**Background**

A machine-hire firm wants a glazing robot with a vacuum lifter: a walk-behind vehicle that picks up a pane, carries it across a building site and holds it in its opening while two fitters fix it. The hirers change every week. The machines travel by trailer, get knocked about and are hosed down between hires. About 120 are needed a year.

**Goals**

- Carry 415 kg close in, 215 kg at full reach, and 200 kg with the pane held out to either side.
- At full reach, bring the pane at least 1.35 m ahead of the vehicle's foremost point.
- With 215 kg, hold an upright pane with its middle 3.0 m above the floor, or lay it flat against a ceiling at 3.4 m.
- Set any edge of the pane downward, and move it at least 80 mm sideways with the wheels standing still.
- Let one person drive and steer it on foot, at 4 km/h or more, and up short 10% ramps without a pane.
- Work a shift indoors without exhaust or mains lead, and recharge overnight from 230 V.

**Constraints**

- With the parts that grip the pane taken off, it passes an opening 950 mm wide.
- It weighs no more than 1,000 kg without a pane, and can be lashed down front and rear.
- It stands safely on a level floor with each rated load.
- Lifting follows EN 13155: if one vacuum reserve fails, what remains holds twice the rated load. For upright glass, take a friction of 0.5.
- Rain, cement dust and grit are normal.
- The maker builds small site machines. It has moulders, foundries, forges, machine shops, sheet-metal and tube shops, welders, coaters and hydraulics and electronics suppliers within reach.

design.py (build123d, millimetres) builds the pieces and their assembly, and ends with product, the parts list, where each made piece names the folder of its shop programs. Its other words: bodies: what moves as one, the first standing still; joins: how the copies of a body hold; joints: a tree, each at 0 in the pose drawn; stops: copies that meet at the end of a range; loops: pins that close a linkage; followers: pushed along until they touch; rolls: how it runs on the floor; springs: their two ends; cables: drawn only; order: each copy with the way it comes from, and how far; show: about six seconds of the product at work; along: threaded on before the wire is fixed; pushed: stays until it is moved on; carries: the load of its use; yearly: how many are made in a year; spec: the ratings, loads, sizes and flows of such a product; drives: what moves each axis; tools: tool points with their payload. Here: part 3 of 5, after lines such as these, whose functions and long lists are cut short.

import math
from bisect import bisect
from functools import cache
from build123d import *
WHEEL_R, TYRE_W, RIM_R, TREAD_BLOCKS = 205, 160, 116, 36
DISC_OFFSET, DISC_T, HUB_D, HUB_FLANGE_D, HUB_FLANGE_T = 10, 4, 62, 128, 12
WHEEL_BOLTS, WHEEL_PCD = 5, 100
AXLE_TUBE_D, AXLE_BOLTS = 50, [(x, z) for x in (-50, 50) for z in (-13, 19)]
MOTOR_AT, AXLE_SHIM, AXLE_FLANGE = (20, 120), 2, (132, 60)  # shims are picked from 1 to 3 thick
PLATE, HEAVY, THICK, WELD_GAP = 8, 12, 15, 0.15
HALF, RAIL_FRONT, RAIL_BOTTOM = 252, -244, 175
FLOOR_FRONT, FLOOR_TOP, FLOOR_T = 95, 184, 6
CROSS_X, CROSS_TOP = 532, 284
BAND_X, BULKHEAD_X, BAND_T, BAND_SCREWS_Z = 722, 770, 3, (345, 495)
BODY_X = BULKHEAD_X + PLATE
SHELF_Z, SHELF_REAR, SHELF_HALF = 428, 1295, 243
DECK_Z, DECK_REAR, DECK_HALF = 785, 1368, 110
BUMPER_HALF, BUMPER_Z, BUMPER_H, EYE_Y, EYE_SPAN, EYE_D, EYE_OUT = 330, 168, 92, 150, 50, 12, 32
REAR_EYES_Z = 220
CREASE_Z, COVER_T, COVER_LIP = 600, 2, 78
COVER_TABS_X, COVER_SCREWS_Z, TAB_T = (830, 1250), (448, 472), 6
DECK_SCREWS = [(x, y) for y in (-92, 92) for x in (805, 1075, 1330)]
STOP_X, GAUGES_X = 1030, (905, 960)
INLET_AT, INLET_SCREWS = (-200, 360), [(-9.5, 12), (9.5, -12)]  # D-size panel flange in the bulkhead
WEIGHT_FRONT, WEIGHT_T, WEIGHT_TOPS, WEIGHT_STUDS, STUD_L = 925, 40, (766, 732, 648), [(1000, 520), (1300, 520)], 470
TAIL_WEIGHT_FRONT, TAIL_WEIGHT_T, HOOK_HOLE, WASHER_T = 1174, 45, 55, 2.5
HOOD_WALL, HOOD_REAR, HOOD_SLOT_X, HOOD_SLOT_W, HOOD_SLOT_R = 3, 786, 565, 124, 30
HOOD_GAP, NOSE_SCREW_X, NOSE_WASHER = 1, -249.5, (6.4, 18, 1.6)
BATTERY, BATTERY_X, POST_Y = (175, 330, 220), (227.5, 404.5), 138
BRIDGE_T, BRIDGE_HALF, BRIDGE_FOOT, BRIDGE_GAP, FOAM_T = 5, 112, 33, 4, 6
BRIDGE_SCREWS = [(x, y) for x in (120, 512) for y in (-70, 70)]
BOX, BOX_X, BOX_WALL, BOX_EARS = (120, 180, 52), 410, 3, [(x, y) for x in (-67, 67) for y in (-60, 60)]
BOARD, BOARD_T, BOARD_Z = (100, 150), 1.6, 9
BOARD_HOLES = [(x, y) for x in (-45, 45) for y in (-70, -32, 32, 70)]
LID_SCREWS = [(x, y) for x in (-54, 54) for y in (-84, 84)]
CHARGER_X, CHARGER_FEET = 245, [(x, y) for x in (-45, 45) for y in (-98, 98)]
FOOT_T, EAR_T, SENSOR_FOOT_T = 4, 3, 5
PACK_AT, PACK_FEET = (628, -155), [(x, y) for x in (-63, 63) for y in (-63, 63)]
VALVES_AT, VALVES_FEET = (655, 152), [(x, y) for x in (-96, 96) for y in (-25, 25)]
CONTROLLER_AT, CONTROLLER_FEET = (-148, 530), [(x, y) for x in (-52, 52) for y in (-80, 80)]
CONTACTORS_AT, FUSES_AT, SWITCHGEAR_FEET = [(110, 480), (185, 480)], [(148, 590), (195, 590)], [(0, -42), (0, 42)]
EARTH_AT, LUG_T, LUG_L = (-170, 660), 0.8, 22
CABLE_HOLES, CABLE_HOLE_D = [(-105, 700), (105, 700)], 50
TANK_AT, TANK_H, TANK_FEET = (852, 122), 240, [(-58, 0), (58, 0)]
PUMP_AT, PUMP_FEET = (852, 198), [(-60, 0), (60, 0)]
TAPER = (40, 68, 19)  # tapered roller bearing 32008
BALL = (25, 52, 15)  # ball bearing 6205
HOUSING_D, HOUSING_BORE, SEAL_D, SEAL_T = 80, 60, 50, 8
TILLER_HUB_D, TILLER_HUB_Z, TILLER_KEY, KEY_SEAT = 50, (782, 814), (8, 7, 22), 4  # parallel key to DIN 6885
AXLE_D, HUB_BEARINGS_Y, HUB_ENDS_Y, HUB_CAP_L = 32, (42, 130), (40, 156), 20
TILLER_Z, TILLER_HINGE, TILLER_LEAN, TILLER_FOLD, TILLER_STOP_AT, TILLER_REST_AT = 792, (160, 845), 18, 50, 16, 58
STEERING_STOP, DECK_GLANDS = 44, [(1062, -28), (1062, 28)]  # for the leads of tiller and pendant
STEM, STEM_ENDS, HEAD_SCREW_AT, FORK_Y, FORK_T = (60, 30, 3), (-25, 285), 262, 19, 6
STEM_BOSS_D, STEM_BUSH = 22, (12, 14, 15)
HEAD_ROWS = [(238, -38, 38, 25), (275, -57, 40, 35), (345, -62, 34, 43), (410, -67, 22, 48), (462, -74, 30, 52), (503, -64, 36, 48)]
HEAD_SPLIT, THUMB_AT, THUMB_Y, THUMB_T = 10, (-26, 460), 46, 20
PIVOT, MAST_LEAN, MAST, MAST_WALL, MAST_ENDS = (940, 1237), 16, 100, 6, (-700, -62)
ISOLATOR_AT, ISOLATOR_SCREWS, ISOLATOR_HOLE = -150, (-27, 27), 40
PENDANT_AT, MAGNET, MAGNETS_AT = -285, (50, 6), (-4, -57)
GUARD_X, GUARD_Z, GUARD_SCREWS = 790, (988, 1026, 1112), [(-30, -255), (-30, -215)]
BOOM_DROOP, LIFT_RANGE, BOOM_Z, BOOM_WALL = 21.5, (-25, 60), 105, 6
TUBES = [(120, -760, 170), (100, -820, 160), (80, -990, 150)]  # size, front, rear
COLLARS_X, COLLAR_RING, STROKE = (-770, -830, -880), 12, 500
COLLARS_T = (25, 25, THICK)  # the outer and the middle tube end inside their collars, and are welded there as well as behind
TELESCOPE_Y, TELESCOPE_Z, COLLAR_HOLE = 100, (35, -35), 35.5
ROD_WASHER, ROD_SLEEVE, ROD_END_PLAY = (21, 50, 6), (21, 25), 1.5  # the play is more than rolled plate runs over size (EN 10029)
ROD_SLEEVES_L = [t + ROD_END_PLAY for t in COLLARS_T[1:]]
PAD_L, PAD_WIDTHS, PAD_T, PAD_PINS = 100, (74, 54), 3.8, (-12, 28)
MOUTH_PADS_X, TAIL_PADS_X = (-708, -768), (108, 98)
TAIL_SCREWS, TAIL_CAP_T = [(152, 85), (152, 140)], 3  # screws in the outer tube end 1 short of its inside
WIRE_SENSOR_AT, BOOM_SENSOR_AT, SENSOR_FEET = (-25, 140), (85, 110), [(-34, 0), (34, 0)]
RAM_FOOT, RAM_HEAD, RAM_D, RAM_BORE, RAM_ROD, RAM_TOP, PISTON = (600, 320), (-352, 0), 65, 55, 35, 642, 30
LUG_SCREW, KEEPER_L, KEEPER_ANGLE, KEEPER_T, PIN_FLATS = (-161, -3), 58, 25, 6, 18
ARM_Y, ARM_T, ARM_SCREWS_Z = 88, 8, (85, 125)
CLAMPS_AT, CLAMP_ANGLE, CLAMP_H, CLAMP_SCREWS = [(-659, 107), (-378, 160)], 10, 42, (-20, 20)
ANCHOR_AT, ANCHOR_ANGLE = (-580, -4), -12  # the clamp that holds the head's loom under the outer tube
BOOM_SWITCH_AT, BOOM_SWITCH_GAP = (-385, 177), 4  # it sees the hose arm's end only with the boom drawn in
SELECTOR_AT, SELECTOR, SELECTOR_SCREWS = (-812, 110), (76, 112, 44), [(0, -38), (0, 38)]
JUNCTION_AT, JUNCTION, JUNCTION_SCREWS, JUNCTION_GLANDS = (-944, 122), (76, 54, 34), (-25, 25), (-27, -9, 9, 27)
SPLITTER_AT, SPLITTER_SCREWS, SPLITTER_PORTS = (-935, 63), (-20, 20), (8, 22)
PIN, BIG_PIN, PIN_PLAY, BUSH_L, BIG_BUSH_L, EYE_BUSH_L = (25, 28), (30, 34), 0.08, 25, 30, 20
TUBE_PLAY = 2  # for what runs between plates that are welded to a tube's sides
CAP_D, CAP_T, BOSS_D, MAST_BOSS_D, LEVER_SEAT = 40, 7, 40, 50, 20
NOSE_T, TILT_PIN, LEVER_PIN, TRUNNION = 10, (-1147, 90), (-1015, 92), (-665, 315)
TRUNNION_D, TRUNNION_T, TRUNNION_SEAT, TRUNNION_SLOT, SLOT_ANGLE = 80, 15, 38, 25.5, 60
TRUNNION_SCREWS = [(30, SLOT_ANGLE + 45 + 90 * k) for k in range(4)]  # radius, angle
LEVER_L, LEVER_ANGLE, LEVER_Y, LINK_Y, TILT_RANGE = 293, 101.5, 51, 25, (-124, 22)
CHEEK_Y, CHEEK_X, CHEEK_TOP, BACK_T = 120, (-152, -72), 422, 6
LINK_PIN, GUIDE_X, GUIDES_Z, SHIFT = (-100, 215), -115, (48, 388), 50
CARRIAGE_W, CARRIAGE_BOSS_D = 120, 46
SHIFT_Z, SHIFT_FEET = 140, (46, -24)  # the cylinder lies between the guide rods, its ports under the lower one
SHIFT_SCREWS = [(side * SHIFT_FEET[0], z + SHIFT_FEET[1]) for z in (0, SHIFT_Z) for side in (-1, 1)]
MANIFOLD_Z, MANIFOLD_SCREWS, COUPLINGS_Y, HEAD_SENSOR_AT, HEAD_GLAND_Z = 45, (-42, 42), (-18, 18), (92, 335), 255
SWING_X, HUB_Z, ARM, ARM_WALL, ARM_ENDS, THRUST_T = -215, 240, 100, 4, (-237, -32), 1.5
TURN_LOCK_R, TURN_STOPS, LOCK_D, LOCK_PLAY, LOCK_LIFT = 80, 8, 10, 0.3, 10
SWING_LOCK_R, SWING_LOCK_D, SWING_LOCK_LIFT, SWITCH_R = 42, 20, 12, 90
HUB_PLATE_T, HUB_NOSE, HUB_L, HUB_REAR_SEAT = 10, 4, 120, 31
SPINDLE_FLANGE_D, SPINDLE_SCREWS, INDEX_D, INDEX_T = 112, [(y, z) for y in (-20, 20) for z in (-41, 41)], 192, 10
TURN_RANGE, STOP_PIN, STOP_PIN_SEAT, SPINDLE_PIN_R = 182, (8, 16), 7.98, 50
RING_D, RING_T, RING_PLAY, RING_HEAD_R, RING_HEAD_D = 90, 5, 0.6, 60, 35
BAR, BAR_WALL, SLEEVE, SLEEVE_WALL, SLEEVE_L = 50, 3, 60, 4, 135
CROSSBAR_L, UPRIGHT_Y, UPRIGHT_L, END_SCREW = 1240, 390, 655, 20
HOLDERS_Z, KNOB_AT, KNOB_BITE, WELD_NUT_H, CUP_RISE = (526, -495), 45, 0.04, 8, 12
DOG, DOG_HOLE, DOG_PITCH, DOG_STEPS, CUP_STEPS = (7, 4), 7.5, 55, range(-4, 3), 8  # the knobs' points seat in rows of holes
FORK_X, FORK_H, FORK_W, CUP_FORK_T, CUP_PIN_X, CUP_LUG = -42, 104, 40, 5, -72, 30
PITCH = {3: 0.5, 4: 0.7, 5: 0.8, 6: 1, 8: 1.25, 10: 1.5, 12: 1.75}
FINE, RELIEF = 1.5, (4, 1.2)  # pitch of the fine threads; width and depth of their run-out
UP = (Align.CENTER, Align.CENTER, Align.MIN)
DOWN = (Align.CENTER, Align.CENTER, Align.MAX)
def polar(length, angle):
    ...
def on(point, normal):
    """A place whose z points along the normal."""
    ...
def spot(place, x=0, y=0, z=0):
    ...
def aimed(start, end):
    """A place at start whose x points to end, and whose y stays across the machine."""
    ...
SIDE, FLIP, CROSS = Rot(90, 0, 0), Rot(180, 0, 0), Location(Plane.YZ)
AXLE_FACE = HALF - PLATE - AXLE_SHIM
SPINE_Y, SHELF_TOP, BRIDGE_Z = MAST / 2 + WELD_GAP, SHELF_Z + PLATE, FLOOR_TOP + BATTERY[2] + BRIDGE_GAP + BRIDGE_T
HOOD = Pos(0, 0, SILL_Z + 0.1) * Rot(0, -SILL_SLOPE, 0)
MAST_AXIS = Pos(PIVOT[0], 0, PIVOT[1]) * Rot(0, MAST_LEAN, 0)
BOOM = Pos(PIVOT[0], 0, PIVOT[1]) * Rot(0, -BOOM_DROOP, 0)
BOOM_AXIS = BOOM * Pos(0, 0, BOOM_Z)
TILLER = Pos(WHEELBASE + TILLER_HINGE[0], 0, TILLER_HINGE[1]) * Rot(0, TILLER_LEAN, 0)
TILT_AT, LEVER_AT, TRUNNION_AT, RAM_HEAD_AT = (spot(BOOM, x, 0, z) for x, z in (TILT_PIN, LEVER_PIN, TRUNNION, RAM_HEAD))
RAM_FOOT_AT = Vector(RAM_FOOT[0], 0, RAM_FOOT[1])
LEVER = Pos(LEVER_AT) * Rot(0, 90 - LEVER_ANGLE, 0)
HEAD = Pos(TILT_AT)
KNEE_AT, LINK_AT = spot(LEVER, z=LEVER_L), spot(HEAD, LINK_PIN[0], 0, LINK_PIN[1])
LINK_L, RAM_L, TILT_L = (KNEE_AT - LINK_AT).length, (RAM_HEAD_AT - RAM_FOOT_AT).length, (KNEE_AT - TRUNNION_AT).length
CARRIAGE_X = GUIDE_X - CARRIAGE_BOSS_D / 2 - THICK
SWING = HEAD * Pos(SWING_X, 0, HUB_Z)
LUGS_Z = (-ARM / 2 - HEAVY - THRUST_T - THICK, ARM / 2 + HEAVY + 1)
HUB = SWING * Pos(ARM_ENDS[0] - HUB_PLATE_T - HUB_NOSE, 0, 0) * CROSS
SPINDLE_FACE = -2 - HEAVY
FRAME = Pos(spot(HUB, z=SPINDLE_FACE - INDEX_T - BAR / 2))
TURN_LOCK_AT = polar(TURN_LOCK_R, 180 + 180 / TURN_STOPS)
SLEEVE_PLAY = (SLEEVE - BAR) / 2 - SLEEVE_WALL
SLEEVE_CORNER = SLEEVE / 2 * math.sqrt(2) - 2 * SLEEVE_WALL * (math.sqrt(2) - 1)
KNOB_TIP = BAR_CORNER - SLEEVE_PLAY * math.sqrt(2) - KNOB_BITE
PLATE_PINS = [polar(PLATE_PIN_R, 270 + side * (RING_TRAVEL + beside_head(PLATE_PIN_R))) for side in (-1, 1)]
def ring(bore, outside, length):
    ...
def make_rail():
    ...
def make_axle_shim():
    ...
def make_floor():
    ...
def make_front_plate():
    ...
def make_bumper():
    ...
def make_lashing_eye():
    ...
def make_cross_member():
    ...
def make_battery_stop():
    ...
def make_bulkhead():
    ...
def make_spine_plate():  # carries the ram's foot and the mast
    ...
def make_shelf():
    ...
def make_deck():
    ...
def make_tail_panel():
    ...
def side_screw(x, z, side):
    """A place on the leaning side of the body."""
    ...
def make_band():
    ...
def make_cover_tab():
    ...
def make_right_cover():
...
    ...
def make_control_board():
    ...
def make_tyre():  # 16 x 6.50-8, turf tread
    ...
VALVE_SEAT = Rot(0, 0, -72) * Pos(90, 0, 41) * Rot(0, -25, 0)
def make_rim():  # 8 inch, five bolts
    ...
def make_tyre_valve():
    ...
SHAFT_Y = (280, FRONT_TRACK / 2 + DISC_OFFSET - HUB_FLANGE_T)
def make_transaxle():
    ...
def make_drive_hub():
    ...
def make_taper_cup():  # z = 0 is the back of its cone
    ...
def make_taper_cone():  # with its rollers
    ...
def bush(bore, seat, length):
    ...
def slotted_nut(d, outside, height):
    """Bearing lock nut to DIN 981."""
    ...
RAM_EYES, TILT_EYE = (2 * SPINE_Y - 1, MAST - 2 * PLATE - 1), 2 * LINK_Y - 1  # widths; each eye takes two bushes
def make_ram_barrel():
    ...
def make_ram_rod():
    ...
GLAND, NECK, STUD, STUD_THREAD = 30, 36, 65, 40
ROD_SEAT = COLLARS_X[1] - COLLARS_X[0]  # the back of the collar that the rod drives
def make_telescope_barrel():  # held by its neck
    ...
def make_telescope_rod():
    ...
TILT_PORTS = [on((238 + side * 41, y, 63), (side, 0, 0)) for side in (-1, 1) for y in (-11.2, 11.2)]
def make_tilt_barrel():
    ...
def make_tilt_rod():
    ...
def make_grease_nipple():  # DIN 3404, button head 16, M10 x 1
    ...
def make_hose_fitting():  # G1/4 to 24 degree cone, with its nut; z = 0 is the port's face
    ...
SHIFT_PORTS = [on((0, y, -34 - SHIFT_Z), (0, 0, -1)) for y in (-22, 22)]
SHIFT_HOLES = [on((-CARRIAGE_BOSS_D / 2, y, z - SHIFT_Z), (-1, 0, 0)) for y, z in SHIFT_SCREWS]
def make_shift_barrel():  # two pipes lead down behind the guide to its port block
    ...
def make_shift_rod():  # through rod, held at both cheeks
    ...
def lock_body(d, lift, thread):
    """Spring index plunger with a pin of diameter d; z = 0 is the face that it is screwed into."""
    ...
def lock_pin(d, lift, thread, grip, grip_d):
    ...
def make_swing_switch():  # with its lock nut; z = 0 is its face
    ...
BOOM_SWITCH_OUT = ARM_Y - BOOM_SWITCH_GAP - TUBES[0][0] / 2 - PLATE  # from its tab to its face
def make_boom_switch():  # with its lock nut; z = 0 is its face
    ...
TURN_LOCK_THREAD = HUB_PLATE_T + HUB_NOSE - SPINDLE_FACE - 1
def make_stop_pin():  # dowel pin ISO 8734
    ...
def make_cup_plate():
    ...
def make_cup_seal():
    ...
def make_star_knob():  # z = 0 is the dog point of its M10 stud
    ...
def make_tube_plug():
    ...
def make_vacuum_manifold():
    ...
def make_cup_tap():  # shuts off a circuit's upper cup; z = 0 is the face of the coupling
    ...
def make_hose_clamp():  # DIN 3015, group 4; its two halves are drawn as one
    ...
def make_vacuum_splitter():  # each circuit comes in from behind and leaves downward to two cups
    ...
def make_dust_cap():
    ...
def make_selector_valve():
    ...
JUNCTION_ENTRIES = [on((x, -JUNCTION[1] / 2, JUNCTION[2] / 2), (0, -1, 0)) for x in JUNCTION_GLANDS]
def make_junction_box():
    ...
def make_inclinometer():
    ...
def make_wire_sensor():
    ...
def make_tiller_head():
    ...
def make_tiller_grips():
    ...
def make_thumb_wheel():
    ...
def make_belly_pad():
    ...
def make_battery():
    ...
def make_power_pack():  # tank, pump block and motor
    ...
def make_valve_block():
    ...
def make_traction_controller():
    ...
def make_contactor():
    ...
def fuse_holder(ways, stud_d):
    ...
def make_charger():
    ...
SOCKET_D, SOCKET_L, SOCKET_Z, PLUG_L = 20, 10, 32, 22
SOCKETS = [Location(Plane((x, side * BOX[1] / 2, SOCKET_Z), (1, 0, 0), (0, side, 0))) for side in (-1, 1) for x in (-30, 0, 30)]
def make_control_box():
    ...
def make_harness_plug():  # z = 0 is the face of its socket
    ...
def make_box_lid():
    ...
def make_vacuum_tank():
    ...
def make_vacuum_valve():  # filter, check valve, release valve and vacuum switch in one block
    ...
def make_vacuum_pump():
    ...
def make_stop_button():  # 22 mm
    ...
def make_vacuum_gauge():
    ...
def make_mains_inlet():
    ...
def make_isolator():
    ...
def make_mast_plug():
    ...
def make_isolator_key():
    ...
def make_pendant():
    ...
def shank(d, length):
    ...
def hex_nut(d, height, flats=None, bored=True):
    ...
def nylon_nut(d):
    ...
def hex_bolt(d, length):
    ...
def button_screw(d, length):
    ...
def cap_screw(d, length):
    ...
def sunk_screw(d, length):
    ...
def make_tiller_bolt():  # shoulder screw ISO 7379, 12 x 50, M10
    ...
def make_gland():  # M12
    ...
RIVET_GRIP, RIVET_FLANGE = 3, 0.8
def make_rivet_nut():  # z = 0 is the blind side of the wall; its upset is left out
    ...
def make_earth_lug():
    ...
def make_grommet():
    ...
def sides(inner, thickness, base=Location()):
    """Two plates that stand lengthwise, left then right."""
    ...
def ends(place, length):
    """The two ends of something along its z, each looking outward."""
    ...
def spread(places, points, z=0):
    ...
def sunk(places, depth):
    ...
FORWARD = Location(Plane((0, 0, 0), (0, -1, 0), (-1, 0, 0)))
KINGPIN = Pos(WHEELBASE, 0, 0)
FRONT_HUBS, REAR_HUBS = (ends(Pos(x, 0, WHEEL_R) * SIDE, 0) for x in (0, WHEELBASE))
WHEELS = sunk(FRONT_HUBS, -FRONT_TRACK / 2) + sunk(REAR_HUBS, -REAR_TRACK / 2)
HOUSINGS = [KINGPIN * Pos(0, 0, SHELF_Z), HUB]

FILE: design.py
TAPERS = [HOUSINGS[0] * Pos(0, 0, SEAL_T), KINGPIN * Pos(0, 0, KINGPIN_THREAD[0]) * FLIP, HUB * Pos(0, 0, SEAL_T), HUB * Pos(0, 0, SPINDLE_THREAD[0]) * FLIP]
BALLS = [hub * Pos(0, 0, y) for hub in REAR_HUBS for y in HUB_BEARINGS_Y]
HINGE = Pos(TILLER.position)
STUDS = [Pos(x, 0, z) * SIDE for x, z in WEIGHT_STUDS]
STACK = SPINE_Y + PLATE + 4 * WEIGHT_T
CONTROL_BOX, CHARGER = Pos(BOX_X, 0, BRIDGE_Z), Pos(CHARGER_X, 0, BRIDGE_Z)
PACK, VALVES = Pos(*PACK_AT, FLOOR_TOP), Pos(*VALVES_AT, FLOOR_TOP)
CONTROLLER, FUSE, SERVICE_FUSES, *CONTACTORS = (Pos(BULKHEAD_X, y, z) * FORWARD for y, z in (CONTROLLER_AT, *FUSES_AT, *CONTACTORS_AT))
EARTHS = [Pos(BULKHEAD_X, *EARTH_AT) * FORWARD * Rot(0, 0, 180), BOOM * Pos(LUG_SCREW[0], -MAST / 2, LUG_SCREW[1]) * SIDE]
INLET = Pos(BODY_X, *INLET_AT) * CROSS
TANKS, PUMPS = ([Pos(x, side * y, SHELF_TOP) for side in (-1, 1)] for x, y in (TANK_AT, PUMP_AT))
ISOLATOR = MAST_AXIS * Pos(0, -MAST / 2, ISOLATOR_AT) * SIDE
PENDANT = MAST_AXIS * Pos(0, MAST / 2, PENDANT_AT) * Rot(0, 0, 180) * SIDE
RAM = aimed(RAM_FOOT_AT, RAM_HEAD_AT)
TELESCOPES = [BOOM_AXIS * Pos(x + t, TELESCOPE_Y, z) * Rot(turn, 0, 0) for x, t, z, turn in zip(COLLARS_X, COLLARS_T, TELESCOPE_Z, (0, -90))]
MOUTHS = [BOOM_AXIS * place for stage in (0, 1) for place in round_tube(MOUTH_PADS_X[stage], TUBES[stage][0])]
TAILS = [BOOM_AXIS * place for stage in (1, 2) for place in round_tube(TAIL_PADS_X[stage - 1], TUBES[stage][0])]
WIRE_SENSOR, BOOM_SENSOR = (BOOM * Pos(x, TUBES[0][0] / 2, z) * Rot(0, 0, 180) * SIDE for x, z in (WIRE_SENSOR_AT, BOOM_SENSOR_AT))
HEAD_SENSOR = HEAD * Pos(CHEEK_X[1] - BACK_T, *HEAD_SENSOR_AT) * FORWARD * Rot(0, 0, 90)
HEAD_GLAND = HEAD * Pos(CHEEK_X[1], HEAD_SENSOR_AT[0], HEAD_GLAND_Z) * CROSS
KEEPERS = [place * Pos(0, 0, length / 2) for place, length in zip((BOOM * SIDE * Rot(0, 0, KEEPER_ANGLE), Pos(RAM_FOOT_AT) * SIDE, BOOM * SIDE * Pos(RAM_HEAD) * FLIP), KEPT_LENGTHS)]
KEPT_PINS = [keeper * Pos(0, 0, -length / 2) for keeper, length in zip(KEEPERS, KEPT_LENGTHS)]
ANCHOR = BOOM * Pos(0, -MAST / 2, 0) * SIDE * Pos(ANCHOR_AT) * Rot(0, 0, ANCHOR_ANGLE)
BOOM_SWITCH = BOOM * Pos(0, BOOM_SWITCH_GAP - ARM_Y, 0) * SIDE * Pos(BOOM_SWITCH_AT)
ROD_SEATS = [place * Pos(ROD_SEAT, 0, 0) * FORWARD for place in TELESCOPES]
NOSE_SCREW = HOOD * hood_nose()
ARM_FACE = BOOM * Pos(0, -ARM_Y - ARM_T, 0) * SIDE
SELECTOR_PLACE, JUNCTION_PLACE = ARM_FACE * Pos(SELECTOR_AT), ARM_FACE * Pos(*JUNCTION_AT, SELECTOR[2] + COVER_T)
SPLITTER = ARM_FACE * Pos(*SPLITTER_AT, -ARM_T)
CLAMPS = [ARM_FACE * Pos(at) * Rot(0, 0, CLAMP_ANGLE) for at in CLAMPS_AT]
TRUNNIONS = [place * Rot(0, 0, turn) for place, turn in zip(ends(BOOM * Pos(TRUNNION[0], 0, TRUNNION[1]) * SIDE, TUBES[2][0] + 2 * NOSE_T), (0, -2 * SLOT_ANGLE))]
TILT_CYLINDER, LINK = aimed(KNEE_AT, TRUNNION_AT) * Pos(TILT_L, 0, 0), aimed(LINK_AT, KNEE_AT)
SHIFTER = HEAD * Pos(GUIDE_X, 0, SHIFT_Z)
GUIDES = [HEAD * Pos(GUIDE_X, 0, z) * SIDE for z in GUIDES_Z]
MANIFOLD = HEAD * Pos(CARRIAGE_X, 0, MANIFOLD_Z - 30) * FORWARD
EARS = [SWING * Pos(0, 0, z) for z in (-ARM / 2 - HEAVY, ARM / 2)]
SWING_LOCK, TURN_LOCK = SWING * Pos(-SWING_LOCK_R, 0, LUGS_Z[1] + THICK), HUB * Pos(*TURN_LOCK_AT, HUB_NOSE + HUB_PLATE_T)
STOP_RING = HUB * Pos(0, 0, (SPINDLE_FACE + HEAVY + HUB_NOSE - RING_T) / 2)
STOP_PINS = [HUB * Pos(0, SPINDLE_PIN_R, SPINDLE_FACE + HEAVY + RING_T - STOP_PIN[1]), *spread([HUB], PLATE_PINS, HUB_NOSE + HUB_PLATE_T - STOP_PIN[1])]
SWING_SWITCH = SWING * Pos(-SWITCH_R, 0, LUGS_Z[0] + THICK)

# A knob pushes its bar into the sleeve's far corner
UPRIGHTS = [FRAME * Rot(turn, 0, 0) * Pos(SLEEVE_PLAY, -UPRIGHT_Y, -SLEEVE_PLAY) for turn in (0, 180)]
HALVES = [place for upright in UPRIGHTS for place in ends(upright, SLEEVE)]
HOLDERS = [Pos(upright.position) * Pos(SLEEVE_PLAY, -SLEEVE_PLAY, z) for upright in UPRIGHTS for z in HOLDERS_Z]
SLEEVES = [upright * SIDE for upright in UPRIGHTS] + HOLDERS
KNOBS = [sleeve * KNOB * Pos(0, 0, KNOB_TIP - DOG[1]) for sleeve in SLEEVES]
BAR_ENDS = [place * Pos(BAR / 2, 0, -back) * CROSS for places, back in ((ends(FRAME * SIDE, CROSSBAR_L), 2 * END_SCREW), (sunk(HALVES, -UPRIGHT_L), END_SCREW)) for place in places]
CUPS = [holder * Pos(CUP_PIN_X, 0, CUP_RISE) for holder in HOLDERS]

# Pins with a cap at each end: body, place, length between the caps
PINS = [("chassis", KEPT_PINS[1] * Pos(0, 0, KEEPER_T / 2), KEPT_LENGTHS[1] + KEEPER_T), ("boom", KEPT_PINS[2] * Pos(0, 0, KEEPER_T / 2) * FLIP, KEPT_LENGTHS[2] + KEEPER_T),
        *(("bracket", place, 2 * (CHEEK_Y + HEAVY)) for place in (HEAD * SIDE, Pos(LINK_AT) * SIDE, *GUIDES)),
        *(("lever", Pos(at) * SIDE, 2 * (LEVER_Y + HEAVY)) for at in (LEVER_AT, KNEE_AT)),
        ("carriage", SWING * Pos(0, 0, (LUGS_Z[0] + LUGS_Z[1] + THICK) / 2), LUGS_Z[1] + THICK - LUGS_Z[0])]
CAPS = [(body, end) for body, place, length in PINS for end in ends(place, length)]
CAPS += [("boom", ends(KEPT_PINS[0], KEPT_LENGTHS[0])[1]), ("steering", KINGPIN * Pos(0, 0, TILLER_HUB_Z[1])), ("boom", KEEPERS[0] * Pos(0, 0, KEEPER_T))]

if __name__ == "__main__":
    m3x8, m6x8, m6x10, m6x12 = (button_screw(d, length) for d, length in ((3, 8), (6, 8), (6, 10), (6, 12)))
    m8x25 = hex_bolt(8, 25)

    def many(piece, places):
        return [place * piece for place in places]

    assembly = Compound(children=[
        *many(make_rail(), sides(HALF - PLATE, PLATE)),  # Rail
        Pos(0, 0, FLOOR_TOP - FLOOR_T) * make_floor(),  # Floor-1
        Pos(RAIL_FRONT - PLATE, 0, 0) * CROSS * make_front_plate(),  # Front plate-1
        Pos(RAIL_FRONT - 2 * PLATE, 0, BUMPER_Z) * CROSS * make_bumper(),  # Bumper-1
        *many(make_lashing_eye(), [end * Pos(0, y, 0) * SIDE for end in (Pos(RAIL_FRONT - 2 * PLATE, 0, BUMPER_Z), Pos(BODY_X, 0, REAR_EYES_Z) * Rot(0, 0, 180)) for y in (-EYE_Y, EYE_Y)]),  # Lashing eye
        Pos(CROSS_X, 0, 0) * CROSS * make_cross_member(),  # Cross member-1
        *many(make_battery_stop(), [Pos(sum(BATTERY_X) / 2, side * (BATTERY[1] / 2 + 5.5), FLOOR_TOP) for side in (-1, 1)]),  # Battery stop
        Pos(BULKHEAD_X, 0, 0) * CROSS * make_bulkhead(),  # Bulkhead-1
        *many(make_spine_plate(), sides(SPINE_Y, PLATE)),  # Spine plate
        *many(make_tail_weight(), sides(SPINE_Y - TAIL_WEIGHT_T, TAIL_WEIGHT_T)),  # Tail weight
        *many(make_grommet(), [Pos(BULKHEAD_X, y, z) * CROSS for y, z in CABLE_HOLES]),  # Grommet
        Pos(0, 0, SHELF_Z) * make_shelf(),  # Shelf-1
        Pos(0, 0, DECK_Z - PLATE) * make_deck(),  # Deck-1
        Pos(0, 0, 0) * make_tail_panel(),  # Tail panel-1
        *many(make_band(), [Pos((BAND_X + BODY_X) / 2, 0, 0) * Rot(0, 0, turn) for turn in (180, 0)]),  # Band
        *many(make_cover_tab(), sunk([side_screw(x, COVER_SCREWS_Z[0], side) for side in (-1, 1) for x in COVER_TABS_X], COVER_T + TAB_T)),  # Cover tab
        MAST_AXIS * make_mast(),  # Mast-1
        MAST_AXIS * Pos(0, 0, MAST_ENDS[1]) * make_mast_cap(),  # Mast cap-1
        *many(make_mast_ear(), sides(MAST / 2 - THICK - 5, THICK, MAST_AXIS)),  # Mast ear
        MAST_AXIS * SIDE * make_mast_boss(),  # Mast boss-1
        Pos(0, 0, 0) * make_hose_guard(),  # Hose guard-1
        *many(button_screw(5, 8), [end for x, z in GUARD_SCREWS for end in ends(MAST_AXIS * Pos(x, 0, z) * SIDE, MAST + 2 * BAND_T)]),  # Guard screw
        HOUSINGS[0] * make_steering_housing(),  # Steering housing-1
        KINGPIN * Pos(-STEERING_STOP, 0, DECK_Z) * make_steering_stop(),  # Steering stop-1
        HOOD * make_hood(),  # Hood-1
        *many(make_rivet_nut(), [HOOD * hood_screw(z, side) for side in (-1, 1) for z in BAND_SCREWS_Z] + sunk(BAR_ENDS, BAR_WALL)),  # Rivet nut
        *many(button_screw(6, 16), [side_screw((BAND_X + BODY_X) / 2, z, side) for side in (-1, 1) for z in BAND_SCREWS_Z]),  # Hood screw
        NOSE_SCREW * Pos(0, 0, -TAB_T - 0.3) * make_nose_tab(),  # Nose tab-1
        NOSE_SCREW * Pos(0, 0, HOOD_WALL) * ring(*NOSE_WASHER),  # Nose washer-1
        NOSE_SCREW * Pos(0, 0, HOOD_WALL + NOSE_WASHER[2]) * m6x12,  # Nose screw-1
        Pos(0, 0, 0) * make_left_cover(),  # Left cover-1
        Pos(0, 0, 0) * make_right_cover(),  # Right cover-1
        *many(m6x8, [side_screw(x, z, side) for side in (-1, 1) for x in COVER_TABS_X for z in COVER_SCREWS_Z] + [Pos(x, y, DECK_Z + COVER_T) for x, y in DECK_SCREWS]),  # Cover screw
        *many(make_tall_weight(), [place for k in range(2) for place in sides(SPINE_Y + PLATE + k * WEIGHT_T, WEIGHT_T)]),  # Tall weight
        *many(make_middle_weight(), sides(STACK - 2 * WEIGHT_T, WEIGHT_T)),  # Middle weight
        *many(make_low_weight(), sides(STACK - WEIGHT_T, WEIGHT_T)),  # Low weight
        *many(shank(12, STUD_L), sunk(STUDS, -STUD_L / 2)),  # Weight stud
        *many(ring(13, 24, WASHER_T), [end for stud in STUDS for end in ends(stud, 2 * STACK)]),  # Weight washer
        *many(hex_nut(12, 6), [end for stud in STUDS for end in ends(stud, 2 * (STACK + WASHER_T))]),  # Weight nut
        Pos(0, 0, WHEEL_R) * make_transaxle(),  # Transaxle-1
        *many(make_drive_hub(), FRONT_HUBS),  # Drive hub
        *many(make_axle_shim(), sides(AXLE_FACE, AXLE_SHIM, Pos(0, 0, WHEEL_R))),  # Axle shim
        *many(hex_bolt(10, 20), [end for x, z in AXLE_BOLTS for end in ends(Pos(x, 0, WHEEL_R + z) * SIDE, 2 * HALF)]),  # Axle bolt
        *many(make_tyre(), WHEELS),  # Tyre
        *many(make_rim(), WHEELS),  # Rim
        *many(make_tyre_valve(), [wheel * VALVE_SEAT for wheel in WHEELS]),  # Tyre valve
        *many(hex_bolt(12, 16), spread(WHEELS, [polar(WHEEL_PCD / 2, k * 360 / WHEEL_BOLTS) for k in range(WHEEL_BOLTS)], DISC_OFFSET + DISC_T)),  # Wheel bolt
        KINGPIN * make_kingpin(),  # Kingpin-1
        *many(make_taper_cup(), TAPERS),  # Bearing cup
        *many(make_taper_cone(), TAPERS),  # Bearing cone
        *many(ring(SEAL_D, TAPER[1], SEAL_T), HOUSINGS),  # Shaft seal
        *many(slotted_nut(TAPER[0], 58, 9), [TAPERS[1] * FLIP, TAPERS[3] * FLIP]),  # Bearing nut
        REAR_HUBS[0] * make_rear_axle(),  # Rear axle-1
        *many(make_rear_hub(), REAR_HUBS),  # Rear hub
        *many(ring(BALL[0], 33.6, BALL[2]), BALLS),  # Wheel bearing inner
        *many(ring(33.7, BALL[1], BALL[2]), BALLS),  # Wheel bearing outer
        *many(make_hub_spacer(), sunk(REAR_HUBS, -HUB_BEARINGS_Y[0] - BALL[2])),  # Hub spacer
        *many(nylon_nut(20), sunk(REAR_HUBS, -HUB_BEARINGS_Y[1] - BALL[2])),  # Axle nut
        *many(make_hub_cap(), sunk(REAR_HUBS, -HUB_ENDS_Y[1])),  # Hub cap
        KINGPIN * Pos(0, 0, DECK_Z) * ring(TAPER[1], HOUSING_D + 2, TILLER_Z - DECK_Z),  # Dust seal-1
        KINGPIN * Pos(0, 0, TILLER_Z) * make_tiller_base(),  # Tiller base-1
        KINGPIN * Pos(0, 0, TILLER_HUB_Z[0]) * Rot(0, 0, 90) * make_tiller_hub(),  # Tiller hub-1
        KINGPIN * KEY_PLACE * make_tiller_key(),  # Tiller key-1
        *many(make_tiller_fork(), sides(FORK_Y, FORK_T, HINGE)),  # Tiller fork
        TILLER * Pos(-STEM[0] / 2, 0, TILLER_STOP_AT) * make_tiller_stop(),  # Tiller stop-1
        KINGPIN * Pos(TILLER_HINGE[0] + TILLER_REST_AT, 0, TILLER_Z + HEAVY) * make_tiller_rest(),  # Tiller rest-1
        TILLER * make_tiller_stem(),  # Tiller stem-1
        HINGE * SIDE * make_stem_boss(),  # Stem boss-1
        *many(bush(*STEM_BUSH), sunk(ends(HINGE * SIDE, 2 * FORK_Y - 1), STEM_BUSH[2])),  # Stem bush
        *many(make_spring_post(), POSTS),  # Spring post
        SPRING * make_tiller_spring(),  # Tiller spring-1
        ends(HINGE * SIDE, 2 * (FORK_Y + FORK_T))[0] * make_tiller_bolt(),  # Tiller bolt-1
        ends(HINGE * SIDE, 2 * (FORK_Y + FORK_T))[1] * nylon_nut(10),  # Tiller nut-1
        TILLER * make_tiller_head(),  # Tiller head-1
        TILLER * make_tiller_grips(),  # Tiller grips-1
        *many(make_thumb_wheel(), [TILLER * Pos(THUMB_AT[0], 0, THUMB_AT[1]) * Rot(0, 0, turn) * SIDE * Pos(0, 0, THUMB_Y) for turn in (0, 180)]),  # Thumb wheel
        TILLER * Pos(0, 0, HEAD_ROWS[-1][0]) * make_belly_pad(),  # Belly pad-1
        ends(TILLER * Pos(0, 0, HEAD_SCREW_AT) * SIDE, STEM[1] + 12)[0] * button_screw(6, 50),  # Head screw-1
        ends(TILLER * Pos(0, 0, HEAD_SCREW_AT) * SIDE, STEM[1] + 12)[1] * nylon_nut(6),  # Head nut-1
        *many(make_battery(), [Pos(x, 0, FLOOR_TOP) for x in BATTERY_X]),  # Battery
        *many(Box(330, 30, FOAM_T, align=DOWN), [Pos(sum(BATTERY_X) / 2, y, BRIDGE_Z - BRIDGE_T) for y in (-30, 30)]),  # Hold-down strip
        Pos(0, 0, 0) * make_battery_bridge(),  # Battery bridge-1
        *many(hex_bolt(6, 12), spread([Location()], BRIDGE_SCREWS, FLOOR_TOP + BRIDGE_T)),  # Bridge screw
        CHARGER * make_charger(),  # Charger-1
        CONTROL_BOX * make_control_box(),  # Control box-1
        *many(make_harness_plug(), sunk([CONTROL_BOX * socket for socket in SOCKETS], -SOCKET_L)),  # Harness plug
        *many(button_screw(5, 8), spread([CHARGER], CHARGER_FEET, EAR_T) + spread([CONTROL_BOX], BOX_EARS, EAR_T)),  # Box screw
        CONTROL_BOX * Pos(0, 0, BOARD_Z) * make_control_board(),  # Control board-1
        *many(m3x8, spread([CONTROL_BOX], BOARD_HOLES, BOARD_Z + BOARD_T)),  # Board screw
        CONTROL_BOX * Pos(0, 0, BOX[2]) * make_box_lid(),  # Box lid-1
        *many(button_screw(4, 12), spread([CONTROL_BOX], LID_SCREWS, BOX[2] + BOX_WALL)),  # Lid screw
        PACK * make_power_pack(),  # Power pack-1
        VALVES * make_valve_block(),  # Valve block-1
        *many(m6x10, spread([PACK], PACK_FEET, FOOT_T) + spread([VALVES], VALVES_FEET, FOOT_T)),  # Floor screw
        CONTROLLER * make_traction_controller(),  # Traction controller-1
        *many(make_contactor(), CONTACTORS),  # Contactor
        FUSE * fuse_holder(1, 14),  # Main fuse-1
        SERVICE_FUSES * fuse_holder(2, 8),  # Service fuses-1
        *many(m6x12, spread([CONTROLLER], CONTROLLER_FEET, FOOT_T) + spread([*CONTACTORS, FUSE, SERVICE_FUSES], SWITCHGEAR_FEET, FOOT_T)),  # Bulkhead screw
        *many(make_vacuum_tank(), TANKS),  # Vacuum tank
        *many(make_vacuum_valve(), sunk(TANKS, -TANK_H)),  # Vacuum valve
        *many(make_vacuum_pump(), PUMPS),  # Vacuum pump
        *many(m6x12, spread(TANKS, TANK_FEET, FOOT_T) + spread(PUMPS, PUMP_FEET, FOOT_T)),  # Shelf screw
        *many(make_gland(), [*(Pos(x, y, DECK_Z) for x, y in DECK_GLANDS), *(JUNCTION_PLACE * entry for entry in JUNCTION_ENTRIES), HEAD_GLAND]),  # Gland
        Pos(STOP_X, 0, DECK_Z) * make_stop_button(),  # Stop button-1
        *many(make_vacuum_gauge(), [Pos(x, 0, DECK_Z) for x in GAUGES_X]),  # Vacuum gauge
        INLET * make_mains_inlet(),  # Mains inlet-1
        *many(m3x8, spread([INLET], INLET_SCREWS, FOOT_T)),  # Inlet screw
        ISOLATOR * make_isolator(),  # Isolator-1
        ISOLATOR * Pos(0, 0, 14) * Rot(0, 0, 140) * make_isolator_key(),  # Isolator key-1
        *many(button_screw(5, 10), spread([ISOLATOR], [(x, 0) for x in ISOLATOR_SCREWS], FOOT_T)),  # Isolator screw
        ISOLATOR * FLIP * Pos(0, 0, MAST) * make_mast_plug(),  # Mast plug-1
        PENDANT * Pos(0, 0, MAGNET[1]) * make_pendant(),  # Pendant-1
        *many(Cylinder(MAGNET[0] / 2, MAGNET[1], align=UP), [PENDANT * Pos(0, y, 0) for y in MAGNETS_AT]),  # Pendant magnet
        RAM * make_ram_barrel(),  # Ram barrel-1
        RAM * make_ram_rod(),  # Ram rod-1
        KEPT_PINS[1] * make_ram_foot_pin(),  # Ram foot pin-1
        KEPT_PINS[2] * make_ram_head_pin(),  # Ram head pin-1
        *many(make_pin_cap(), [place for _, place in CAPS]),  # Pin cap
        *many(sunk_screw(8, 20), [place * Pos(0, 0, CAP_T) for _, place in CAPS]),  # Cap screw
        *many(bush(*BIG_PIN, BIG_BUSH_L), sunk(ends(MAST_AXIS * SIDE, TUBES[0][0] - TUBE_PLAY) + [end for guide in GUIDES for end in ends(guide, CARRIAGE_W)], BIG_BUSH_L)),  # Big bush
        *many(bush(*PIN, BUSH_L), sunk(ends(HEAD * SIDE, 2 * CHEEK_Y - 1) + ends(Pos(LEVER_AT) * SIDE, 2 * LEVER_Y - 1) + ends(Pos(LINK_AT) * SIDE, 2 * CHEEK_Y - 1), BUSH_L)),  # Bush
        *many(bush(*PIN, BUSH_L), sunk(ends(Pos(RAM_FOOT_AT) * SIDE, RAM_EYES[0]) + ends(Pos(RAM_HEAD_AT) * SIDE, RAM_EYES[1]), BUSH_L)),  # Ram bush
        *many(bush(*PIN, EYE_BUSH_L), sunk(ends(Pos(KNEE_AT) * SIDE, TILT_EYE), EYE_BUSH_L) + sunk(TRUNNIONS, NOSE_T)),  # Tilt bush
        *many(bush(*PIN, HEAVY), ends(Pos(KNEE_AT) * SIDE, 2 * LINK_Y) + EARS),  # Short bush
        BOOM_AXIS * make_outer_tube(),  # Outer tube-1
        BOOM_AXIS * make_middle_tube(),  # Middle tube-1
        BOOM_AXIS * make_inner_tube(),  # Inner tube-1
        BOOM_AXIS * Pos(COLLARS_X[0], 0, 0) * CROSS * make_outer_collar(),  # Outer collar-1
        BOOM_AXIS * Pos(COLLARS_X[1], 0, 0) * CROSS * make_middle_collar(),  # Middle collar-1
        BOOM_AXIS * Pos(COLLARS_X[2], 0, 0) * CROSS * make_nose_collar(),  # Nose collar-1
        *many(make_pivot_cheek(), sides(TUBES[0][0] / 2, NOSE_T, BOOM)),  # Pivot cheek
        *many(make_ram_lug(), sides(MAST / 2 - PLATE, PLATE, BOOM)),  # Ram lug
        sides(MAST / 2 - PLATE, PLATE, BOOM)[0] * make_loom_tab(),  # Loom tab-1
        ANCHOR * make_hose_clamp(),  # Loom clamp-1
        sides(TUBES[0][0] / 2, PLATE, BOOM)[0] * make_switch_tab(),  # Switch tab-1
        BOOM_SWITCH * make_boom_switch(),  # Boom switch-1
        *many(ring(8.4, 15, LUG_T), EARTHS),  # Lock washer
        *many(make_earth_lug(), sunk(EARTHS, -LUG_T)),  # Earth lug
        *many(hex_bolt(8, 10), sunk(EARTHS, -2 * LUG_T)),  # Earthing screw
        KEPT_PINS[0] * make_boom_pin(),  # Boom pin-1
        *many(make_keeper(), KEEPERS),  # Keeper
        *many(hex_bolt(8, 16), spread(KEEPERS, [(KEEPER_L, 0)], KEEPER_T)),  # Keeper screw
        BOOM * make_tail_cap(),  # Tail cap-1
        *many(m6x8, [end for x, z in TAIL_SCREWS for end in ends(BOOM * Pos(x, 0, z) * SIDE, TUBES[0][0] + 2 * TAIL_CAP_T)]),  # Tail screw
        *many(make_wide_pad(), sunk(MOUTHS[:4], BOOM_WALL + PAD_T) + TAILS[:4]),  # Wide pad
        *many(make_narrow_pad(), sunk(MOUTHS[4:], BOOM_WALL + PAD_T) + TAILS[4:]),  # Narrow pad
        *many(make_pad_plug(), [place * FLIP for place in spread(MOUTHS, [(x, 0) for x in PAD_PINS], -BOOM_WALL)]),  # Pad plug
        *many(make_pad_dowel(), spread(TAILS, [(x, 0) for x in PAD_PINS])),  # Pad dowel
        *many(make_telescope_barrel(), TELESCOPES),  # Telescope barrel
        *many(make_telescope_rod(), TELESCOPES),  # Telescope rod
        *many(slotted_nut(35, 52, 8), [place * Pos(-t, 0, 0) * FORWARD for place, t in zip(TELESCOPES, COLLARS_T)]),  # Neck nut
        *many(ring(*ROD_WASHER), [seat * Pos(0, 0, z) for seat, length in zip(ROD_SEATS, ROD_SLEEVES_L) for z in (-ROD_WASHER[2], length)]),  # Rod washer
        ROD_SEATS[0] * make_long_rod_sleeve(),  # Long rod sleeve-1
        ROD_SEATS[1] * make_rod_sleeve(),  # Rod sleeve-1
        *many(nylon_nut(20), [seat * Pos(0, 0, length + ROD_WASHER[2]) for seat, length in zip(ROD_SEATS, ROD_SLEEVES_L)]),  # Rod nut
        WIRE_SENSOR * make_wire_sensor(),  # Wire sensor-1
        *many(make_inclinometer(), [BOOM_SENSOR, HEAD_SENSOR]),  # Inclinometer
        *many(m6x10, spread([WIRE_SENSOR, BOOM_SENSOR, HEAD_SENSOR], SENSOR_FEET, SENSOR_FOOT_T)),  # Sensor screw
        *many(make_nose_plate(), sides(TUBES[2][0] / 2, NOSE_T, BOOM)),  # Nose plate
        *many(make_long_boss(), [HEAD * SIDE, Pos(LINK_AT) * SIDE]),  # Long boss
        Pos(LEVER_AT) * SIDE * make_lever_boss(),  # Lever boss-1
        ARM_FACE * Pos(0, 0, -ARM_T) * make_hose_arm(),  # Hose arm-1
        *many(hex_bolt(8, 20), spread([ARM_FACE], [(COLLARS_X[2] + THICK / 2, z) for z in ARM_SCREWS_Z])),  # Arm screw
        SPLITTER * make_vacuum_splitter(),  # Vacuum splitter-1
        *many(button_screw(5, 16), spread([SPLITTER], [(x, 0) for x in SPLITTER_SCREWS], ARM_T)),  # Splitter screw
        SELECTOR_PLACE * make_selector_valve(),  # Selector valve-1
        *many(cap_screw(6, 40), spread([SELECTOR_PLACE], SELECTOR_SCREWS, SELECTOR[2] - 11)),  # Selector screw
        SELECTOR_PLACE * make_valve_cover(),  # Valve cover-1
        *many(m6x10, ends(SELECTOR_PLACE * Pos(0, 0, SELECTOR[2] / 2) * SIDE, SELECTOR[1] + 2 * COVER_T)),  # Valve cover screw
        JUNCTION_PLACE * make_junction_box(),  # Junction box-1
        *many(button_screw(5, 12), spread([JUNCTION_PLACE * FLIP], [(x, 0) for x in JUNCTION_SCREWS], COVER_T)),  # Junction screw
        *many(make_hose_clamp(), CLAMPS),  # Hose clamp
        *many(cap_screw(6, 45), spread([*CLAMPS, ANCHOR], [(0, y) for y in CLAMP_SCREWS], CLAMP_H - 4)),  # Clamp screw
        TILT_CYLINDER * make_tilt_barrel(),  # Tilt barrel-1
        TILT_CYLINDER * make_tilt_rod(),  # Tilt rod-1
        *many(make_hose_fitting(), [TILT_CYLINDER * port for port in TILT_PORTS] + [SHIFTER * port for port in SHIFT_PORTS]),  # Hose fitting
        *many(make_trunnion_cap(), TRUNNIONS),  # Trunnion cap

        *many(m8x25, spread(TRUNNIONS, [polar(*screw) for screw in TRUNNION_SCREWS], TRUNNION_T)),  # Trunnion screw
        *many(make_grease_nipple(), sunk(TRUNNIONS, -TRUNNION_T)),  # Grease nipple
        *many(make_lever(), sides(LEVER_Y, HEAVY, LEVER)),  # Lever
        *many(make_lever_pin(), [place for _, place, _ in PINS[6:8]]),  # Lever pin
        *many(make_link_plate(), sides(LINK_Y, HEAVY, LINK)),  # Link plate
        *many(make_link_spacer(), ends(Pos(KNEE_AT) * SIDE, 2 * (LINK_Y + HEAVY) + 1)),  # Link spacer
        *many(make_bracket_cheek(), sides(CHEEK_Y, HEAVY, HEAD)),  # Bracket cheek
        HEAD * make_bracket_back(),  # Bracket back-1
        *many(make_bracket_pin(), [place for _, place, _ in PINS[2:4]]),  # Bracket pin
        *many(make_guide_rod(), GUIDES),  # Guide rod
        HEAD * Pos(CARRIAGE_X, 0, 0) * CROSS * make_carriage_plate(),  # Carriage plate-1
        *many(make_carriage_boss(), GUIDES),  # Carriage boss
        SWING * Pos(0, 0, LUGS_Z[1]) * make_swing_lug(),  # Swing lug-1
        SWING * Pos(0, 0, LUGS_Z[0]) * make_switch_lug(),  # Switch lug-1
        SWING_SWITCH * make_swing_switch(),  # Swing switch-1
        SHIFTER * make_shift_barrel(),  # Shift barrel-1
        SHIFTER * make_shift_rod(),  # Shift rod-1
        *many(m8x25, [HEAD * Pos(CARRIAGE_X, y, z) * FORWARD for y, z in SHIFT_SCREWS]),  # Shift screw
        *many(button_screw(8, 25), ends(SHIFTER * SIDE, 2 * (CHEEK_Y + HEAVY))),  # Shift rod screw
        MANIFOLD * make_vacuum_manifold(),  # Vacuum manifold-1
        *many(make_cup_tap(), spread([MANIFOLD], [(x, 30) for x in COUPLINGS_Y], 68)),  # Cup tap
        *many(m6x12, spread([MANIFOLD], [(x, 0) for x in MANIFOLD_SCREWS], FOOT_T)),  # Manifold screw
        PINS[8][1] * make_swing_pin(),  # Swing pin-1
        SWING * Pos(0, 0, LUGS_Z[0] + THICK) * ring(26, 44, THRUST_T),  # Thrust washer-1
        SWING_LOCK * lock_body(SWING_LOCK_D, SWING_LOCK_LIFT, THICK),  # Swing lock-1
        SWING_LOCK * lock_pin(SWING_LOCK_D, SWING_LOCK_LIFT, THICK, 34, 40),  # Swing lock pin-1
        SWING * make_arm_box(),  # Arm box-1
        *many(make_arm_ear(), EARS),  # Arm ear
        HUB * Pos(0, 0, HUB_NOSE) * make_hub_plate(),  # Hub plate-1
        HUB * make_hub_housing(),  # Hub housing-1
        TURN_LOCK * lock_body(LOCK_D, LOCK_LIFT, TURN_LOCK_THREAD),  # Turn lock-1
        TURN_LOCK * lock_pin(LOCK_D, LOCK_LIFT, TURN_LOCK_THREAD, 90, 20),  # Turn lock pin-1
        HUB * Pos(*TURN_LOCK_AT, HUB_NOSE) * FLIP * hex_nut(20, 10),  # Plunger nut-1
        HUB * Pos(0, 0, HUB_L) * make_dust_cap(),  # Dust cap-1
        HUB * make_spindle(),  # Spindle-1
        STOP_RING * make_stop_ring(),  # Stop ring-1
        *many(make_stop_pin(), STOP_PINS),  # Stop pin
        HUB * Pos(0, 0, SPINDLE_FACE - INDEX_T) * make_index_disc(),  # Index disc-1
        *many(cap_screw(10, 20), spread([HUB * FLIP], SPINDLE_SCREWS, INDEX_T - SPINDLE_FACE)),  # Spindle screw
        FRAME * SIDE * make_crossbar(),  # Crossbar-1
        *many(make_tube_plug(), ends(FRAME * SIDE, CROSSBAR_L)),  # Tube plug
        *many(make_upright(), HALVES),  # Upright
        *many(m6x12, sunk(BAR_ENDS, -RIVET_FLANGE)),  # End screw
        *many(make_sleeve(), SLEEVES),  # Sleeve
        *many(hex_nut(10, WELD_NUT_H, 17), [sleeve * KNOB * Pos(0, 0, SLEEVE_CORNER) for sleeve in SLEEVES]),  # Weld nut
        *many(make_star_knob(), KNOBS),  # Star knob
        *many(make_fork_spacer(), [holder * Pos((FORK_X - SLEEVE / 2) / 2, 0, CUP_RISE) for holder in HOLDERS]),  # Fork spacer
        *many(make_cup_fork(), [holder * Pos(0, 0, CUP_RISE) for holder in HOLDERS]),  # Cup fork
        *many(make_cup_plate(), CUPS),  # Cup plate
        *many(make_cup_seal(), CUPS),  # Cup seal
        *many(ring(12.5, 26, (FORK_H - CUP_LUG) / 2 - CUP_FORK_T + 0.4), [end for cup in CUPS for end in ends(cup, CUP_LUG)]),  # Rubber spring
        *many(hex_bolt(12, 120), [ends(cup, FORK_H)[0] for cup in CUPS]),  # Cup bolt
        *many(nylon_nut(12), [ends(cup, FORK_H)[1] for cup in CUPS]),  # Cup nut
    ])


# ---------------------------------------------------------------- product

BLUE, ZINC, BLACK, SILVER = "#1560a8 paint", "zinc steel", "black plastic", "#c4c6c8 paint"
LEFT, RIGHT, ABOVE, BELOW, AHEAD, BEHIND = (0, -1, 0), (0, 1, 0), (0, 0, 1), (0, 0, -1), (-1, 0, 0), (1, 0, 0)
S355, S235, SHAFT = "structural steel S355", "mild steel S235", "hardened shaft steel"


def made(material, finish, *names):
    return {name: {"folder": name.lower().replace(" ", "_"), "material": material, "finish": finish} for name in names}


def standard(size, *names):
    return {name: {"bought": size, **({"finish": ZINC} if size.startswith(("ISO7380", "ISO10642", "ISO4762")) else {})} for name in names}


def unit(what, finish, grams, *threads, material=None):
    return {"bought": what, "finish": finish, "grams": grams, **({"threads": list(threads)} if threads else {}), **({"material": material} if material else {})}


def thread(d, place, depth, male=False, pitch=None):
    """A thread from the place's origin down its z."""
    return {"male": male, "d": d, "pitch": pitch or PITCH[d], "from": tuple(place.position), "to": tuple(spot(place, z=-depth))}


def threaded(pieces, **threads):
    for name, listed in threads.items():
        pieces[name.replace("_", " ")]["threads"] = listed
    return pieces


def each(name, first, last=None):
    """Copies 1 to first, or first to last."""
    return [f"{name}-{k}" for k in (range(1, first + 1) if last is None else range(first, last + 1))]


def ones(*names):
    return [f"{name}-1" for name in names]


def caps_of(body):
    return [f"{name}-{k + 1}" for k, (owner, _) in enumerate(CAPS) if owner == body for name in ("Pin cap", "Cap screw")]


TRANSAXLE = "transaxle gear motor 24 V 1.2 kW, 32:1, axle load 1200 kg, with differential, speed sensor and spring brake"
WHEEL = "wheel 16 x 6.50-8, turf tread, 10 ply for 600 kg, 5 x 100"
TILLER_HEAD = "tiller head 24 V with thumb wheels and belly switch"
LIFT_RAM = "hydraulic cylinder 55/35 x 465, 210 bar, with counterbalance valve and pressure transducer"
TELESCOPE = "hydraulic cylinder 40/25 x 500, 210 bar, with holding valves"
TILTER = "hydraulic cylinder 60/25 x 452, 210 bar, with trunnion journals, with holding valves"
SHIFT_RAM = "hydraulic cylinder 32/16 x 100, 210 bar, through rod, piped to a port block"
CUP = "vacuum cup 430 mm"
TAP_BLOCK = "vacuum manifold, two circuits, with taps and quick couplings"
ENCLOSURE = "enclosure 120 x 180 x 55 IP65 with six keyed sockets"
MAIN_SWITCH = "key-operated main switch 24 V 300 A, with a second pole of 20 A"
SWING_PLUNGER = "spring index plunger M30 x 1.5, hardened pin 20"

PIECES = {
    **made(S355, BLUE, "Rail", "Floor", "Front plate", "Bumper", "Cross member", "Bulkhead", "Spine plate", "Shelf", "Deck", "Cover tab", "Mast", "Mast cap", "Mast ear", "Mast boss",
           "Steering housing", "Rear hub", "Hub cap", "Tiller base", "Tiller fork", "Tiller stem", "Outer tube", "Middle tube", "Inner tube", "Outer collar", "Middle collar",
           "Nose collar", "Pivot cheek", "Ram lug", "Nose plate", "Long boss", "Lever boss", "Hose arm", "Trunnion cap", "Lever", "Link plate", "Bracket cheek", "Lashing eye",
           "Nose tab", "Loom tab", "Tiller hub", "Stem boss", "Spring post", "Switch tab"),
    **made(S235, BLUE, "Tail weight", "Battery stop", "Steering stop", "Tiller stop", "Tiller rest", "Tail panel", "Band", "Hose guard", "Left cover", "Right cover", "Tail cap", "Valve cover", "Bracket back"),
    **made(S235, "dark grey paint", "Tall weight", "Middle weight", "Low weight"),
    **made(S355, ZINC, "Keeper", "Pin cap", "Carriage plate", "Carriage boss", "Swing lug", "Switch lug", "Arm box", "Arm ear", "Hub plate", "Hub housing", "Index disc", "Crossbar", "Upright", "Sleeve", "Cup fork"),
    **made(S235, ZINC, "Battery bridge", "Hub spacer", "Link spacer", "Rod sleeve", "Long rod sleeve", "Axle shim", "Fork spacer"),
    **made("spring steel", BLUE, "Tiller spring"),
    **made("alloy steel 42CrMo4", ZINC, "Kingpin", "Rear axle", "Spindle"),
    **made(SHAFT, "chrome", "Boom pin", "Ram foot pin", "Ram head pin", "Bracket pin", "Guide rod", "Swing pin"),
    **made("alloy steel 42CrMo4", "chrome", "Lever pin"),
    **made("ASA", "#b5e853 plastic", "Hood"),
    **made("acetal (POM)", BLACK, "Wide pad", "Narrow pad", "Pad plug", "Pad dowel"),
    **made("FR4", "#1d6b3a plastic", "Control board"),
    **made(S355, ZINC, "Stop ring"),
    # Screws in tapped holes, and nuts without a nylon ring, are set with medium thread locker
    **standard("ISO7380 M3x8", "Board screw", "Inlet screw"), **standard("ISO7380 M4x12", "Lid screw"), **standard("ISO7380 M5x8", "Box screw", "Guard screw"),
    **standard("ISO7380 M5x10", "Isolator screw"), **standard("ISO7380 M5x12", "Junction screw"), **standard("ISO7380 M5x16", "Splitter screw"),
    **standard("ISO7380 M6x8", "Cover screw", "Tail screw"), **standard("ISO7380 M6x10", "Sensor screw", "Floor screw", "Valve cover screw"),
    **standard("ISO7380 M6x12", "Bulkhead screw", "Shelf screw", "Manifold screw", "End screw", "Nose screw"), **standard("ISO7380 M6x16", "Hood screw"), **standard("ISO7380 M6x50", "Head screw"),
    "Shift rod screw": {"bought": "ISO7380 M8x25", "finish": BLUE},
    **standard("ISO10642 M8x20", "Cap screw"), **standard("ISO4762 M6x40", "Selector screw"), **standard("ISO4762 M6x45", "Clamp screw"), **standard("ISO4762 M10x20", "Spindle screw"),
    **standard("ISO4017 M6x12", "Bridge screw"), **standard("ISO4017 M8x10", "Earthing screw"), **standard("ISO4017 M8x16", "Keeper screw"),
    **standard("ISO4017 M8x20", "Arm screw"), **standard("ISO4017 M8x25", "Shift screw", "Trunnion screw"),
    **standard("ISO4017 M10x20", "Axle bolt"), **standard("ISO4017 M12x16", "Wheel bolt"), **standard("ISO4017 M12x120", "Cup bolt"),
    **standard("ISO7040 M6", "Head nut"), **standard("ISO7040 M10", "Tiller nut"), **standard("ISO7040 M12", "Cup nut"), **standard("ISO10511 M20x1.5", "Axle nut", "Rod nut"),
    **standard("ISO4035 M12", "Weight nut"), **standard("ISO4035 M20x1.5", "Plunger nut"),
    **standard("ISO7089 M12", "Weight washer"), **standard(f"ROD M12x{STUD_L}", "Weight stud"),
    **standard("GLAND M12", "Gland"), **standard("MAGNET 50x6", "Pendant magnet"), **standard("BEARING 6205", "Wheel bearing inner", "Wheel bearing outer"),
    "Bearing cup": unit("tapered roller bearing 32008", "steel", 100), "Bearing cone": unit("tapered roller bearing 32008", "steel", 170),
    "Shaft seal": unit("shaft seal 50 x 68 x 8", "black rubber", 22, material="rubber NBR"),
    "Bearing nut": unit("lock nut KM8, self-locking", "steel", 85, thread(40, Pos(0, 0, 9), 9, pitch=FINE)),
    "Neck nut": unit("lock nut KM7, self-locking", "steel", 55, thread(35, Pos(0, 0, 8), 8, pitch=FINE)),
    "Big bush": unit("wrapped plain bush 30 x 34 x 30, PTFE lined", "bronze", 45, material="phosphor bronze"),
    "Bush": unit("wrapped plain bush 25 x 28 x 25, PTFE lined", "bronze", 24, material="phosphor bronze"),
    "Ram bush": unit("wrapped plain bush 25 x 28 x 25, PTFE lined", "bronze", 24, material="phosphor bronze"),
    "Tilt bush": unit("wrapped plain bush 25 x 28 x 20, acetal lined, greased", "bronze", 19, material="phosphor bronze"),
    "Stem bush": unit("wrapped plain bush 12 x 14 x 15, PTFE lined", "bronze", 4, material="phosphor bronze"),
    "Grease nipple": unit("grease nipple DIN 3404 M10 x 1", ZINC, 12, thread(10, Location(), 5, True, 1)),
    "Rod washer": unit("hardened washer DIN 6340, 21 x 50 x 6", ZINC, 75), "Tiller key": unit("parallel key DIN 6885 A 8 x 7 x 22", "steel", 9),
    "Tiller bolt": unit("shoulder screw ISO 7379 12 x 50, M10", ZINC, 68, thread(10, Pos(0, 0, -2 * (FORK_Y + FORK_T)), 16, True)),
    "Nose washer": unit("large washer DIN 9021 A6.4", ZINC, 3), "Mast plug": unit("rubber blanking plug for a 50 mm hole", "black rubber", 14, material="rubber EPDM"),
    "Short bush": unit("wrapped plain bush 25 x 28 x 12, PTFE lined", "bronze", 12, material="phosphor bronze"),
    "Thrust washer": unit("thrust washer 26 x 44 x 1.5, PTFE lined", "bronze", 11, material="phosphor bronze"),
    "Weld nut": unit("weld nut DIN 929 M10", ZINC, 10, thread(10, Pos(0, 0, WELD_NUT_H), WELD_NUT_H), material=S235),
    "Lock washer": unit("serrated lock washer DIN 6798 A8.4", ZINC, 1), "Earth lug": unit("crimp ring terminal M8 for the earth wire", "steel", 2),
    "Rivet nut": unit("blind rivet nut M6", ZINC, 4, thread(6, Pos(0, 0, RIVET_GRIP), 12)),
    "Star knob": unit("star knob 63 mm with greased stud M10, dog point", BLACK, 70, thread(10, Pos(0, 0, 30), 30 - DOG[1], male=True)),
    "Hold-down strip": unit("self-adhesive EPDM foam strip 330 x 30 x 6", "black rubber", 12, material="foam"),
    "Dust seal": unit("self-adhesive EPDM foam ring 68 x 82 x 10", "black rubber", 3, material="foam"),  # drawn as it sits, squeezed to 7
    "Dust cap": unit("rubber cap for an 80 mm tube", "black rubber", 25, material="rubber EPDM"),
    "Grommet": unit("grommet 42 mm for a 50 mm hole", "black rubber", 14, material="rubber NBR"),
    "Tube plug": unit("tube plug 50 x 50", BLACK, 16, material="LDPE"),
    "Rubber spring": unit("hollow rubber spring 26 x 32", "black rubber", 15, material="rubber NR"),
    "Cup plate": unit(CUP, "aluminium", 2800), "Cup seal": unit(CUP, "#262626 rubber", 1000, material="rubber EPDM"),
    "Tyre": unit(WHEEL, "black rubber", 4200, material="rubber NR"), "Rim": unit(WHEEL, SILVER, 2600), "Tyre valve": unit(WHEEL, "black rubber", 10, material="rubber EPDM"),
    "Transaxle": unit(TRANSAXLE, "dark grey paint", 30000, *(thread(10, on((x, side * AXLE_FACE, z), (0, side, 0)), HEAVY) for side in (-1, 1) for x, z in AXLE_BOLTS)),
    "Drive hub": unit(TRANSAXLE, SILVER, 2200, *(thread(12, Pos(*polar(WHEEL_PCD / 2, k * 360 / WHEEL_BOLTS), SHAFT_Y[1] + HUB_FLANGE_T), HUB_FLANGE_T) for k in range(WHEEL_BOLTS))),
    "Tiller head": unit(TILLER_HEAD, "#74767e plastic", 900), "Tiller grips": unit(TILLER_HEAD, "#232326 plastic", 700),
    "Thumb wheel": unit(TILLER_HEAD, "#2f9a45 plastic", 40), "Belly pad": unit(TILLER_HEAD, "#c02848 plastic", 60),
    "Ram barrel": unit(LIFT_RAM, BLUE, 7500), "Ram rod": unit(LIFT_RAM, "chrome", 5600),
    "Telescope barrel": unit(TELESCOPE, BLUE, 4600, thread(35, FORWARD * Pos(0, 0, NECK), NECK - 3, True, FINE)),
    "Telescope rod": unit(TELESCOPE, "chrome", 2600, thread(20, FORWARD * Pos(0, 0, STUD - ROD_SEAT - ROD_WASHER[2]), STUD_THREAD, True, FINE)),
    "Tilt barrel": unit(TILTER, BLUE, 8400, *(thread(13, port, 9, pitch=1.337) for port in TILT_PORTS)), "Tilt rod": unit(TILTER, "chrome", 2900),
    "Shift barrel": unit(SHIFT_RAM, ZINC, 1500, *(thread(8, hole, 16) for hole in SHIFT_HOLES), *(thread(13, port, 9, pitch=1.337) for port in SHIFT_PORTS)),
    "Shift rod": unit(SHIFT_RAM, "chrome", 420, *(thread(8, end, 18) for end in ends(SIDE, 2 * CHEEK_Y))),
    "Hose fitting": unit("hydraulic fitting G1/4, 24 degree cone", ZINC, 50, thread(13, Location(), 8, True, 1.337)),
    "Hose clamp": unit("hose clamp DIN 3015, group 4, 30 mm", "aluminium", 120), "Loom clamp": unit("hose clamp DIN 3015, group 4, 30 mm, polypropylene", BLACK, 40),
    "Swing lock": unit(SWING_PLUNGER, ZINC, 100, thread(30, Location(), THICK, True, FINE)), "Swing lock pin": unit(SWING_PLUNGER, BLACK, 150),
    "Swing switch": unit("inductive proximity switch M12 x 1, 24 V, PNP, normally open, 4 mm, IP67", ZINC, 30, thread(12, Location(), THICK, True, 1)),
    "Boom switch": unit("inductive proximity switch M18 x 1, 24 V, PNP, normally open, 8 mm, IP67", ZINC, 50, thread(18, Pos(0, 0, -BOOM_SWITCH_OUT), PLATE, True, 1)),
    "Turn lock": unit("spring index plunger M20 x 1.5, pin 10, long grip", ZINC, 75, thread(20, Location(), TURN_LOCK_THREAD, True, FINE)),
    "Turn lock pin": unit("spring index plunger M20 x 1.5, pin 10, long grip", BLACK, 80),
    "Stop pin": unit("dowel pin ISO 8734 8 x 16, hardened stainless steel C1", "stainless steel", 6, material="stainless steel 420"),
    "Battery": unit("sealed lead battery 12 V 95 Ah", "dark grey plastic", 29000),
    "Charger": unit("battery charger 230 V to 24 V 15 A, IP65, with mains fuse, thermal cut-out, drive inhibit and plug-in leads", "aluminium", 2200),
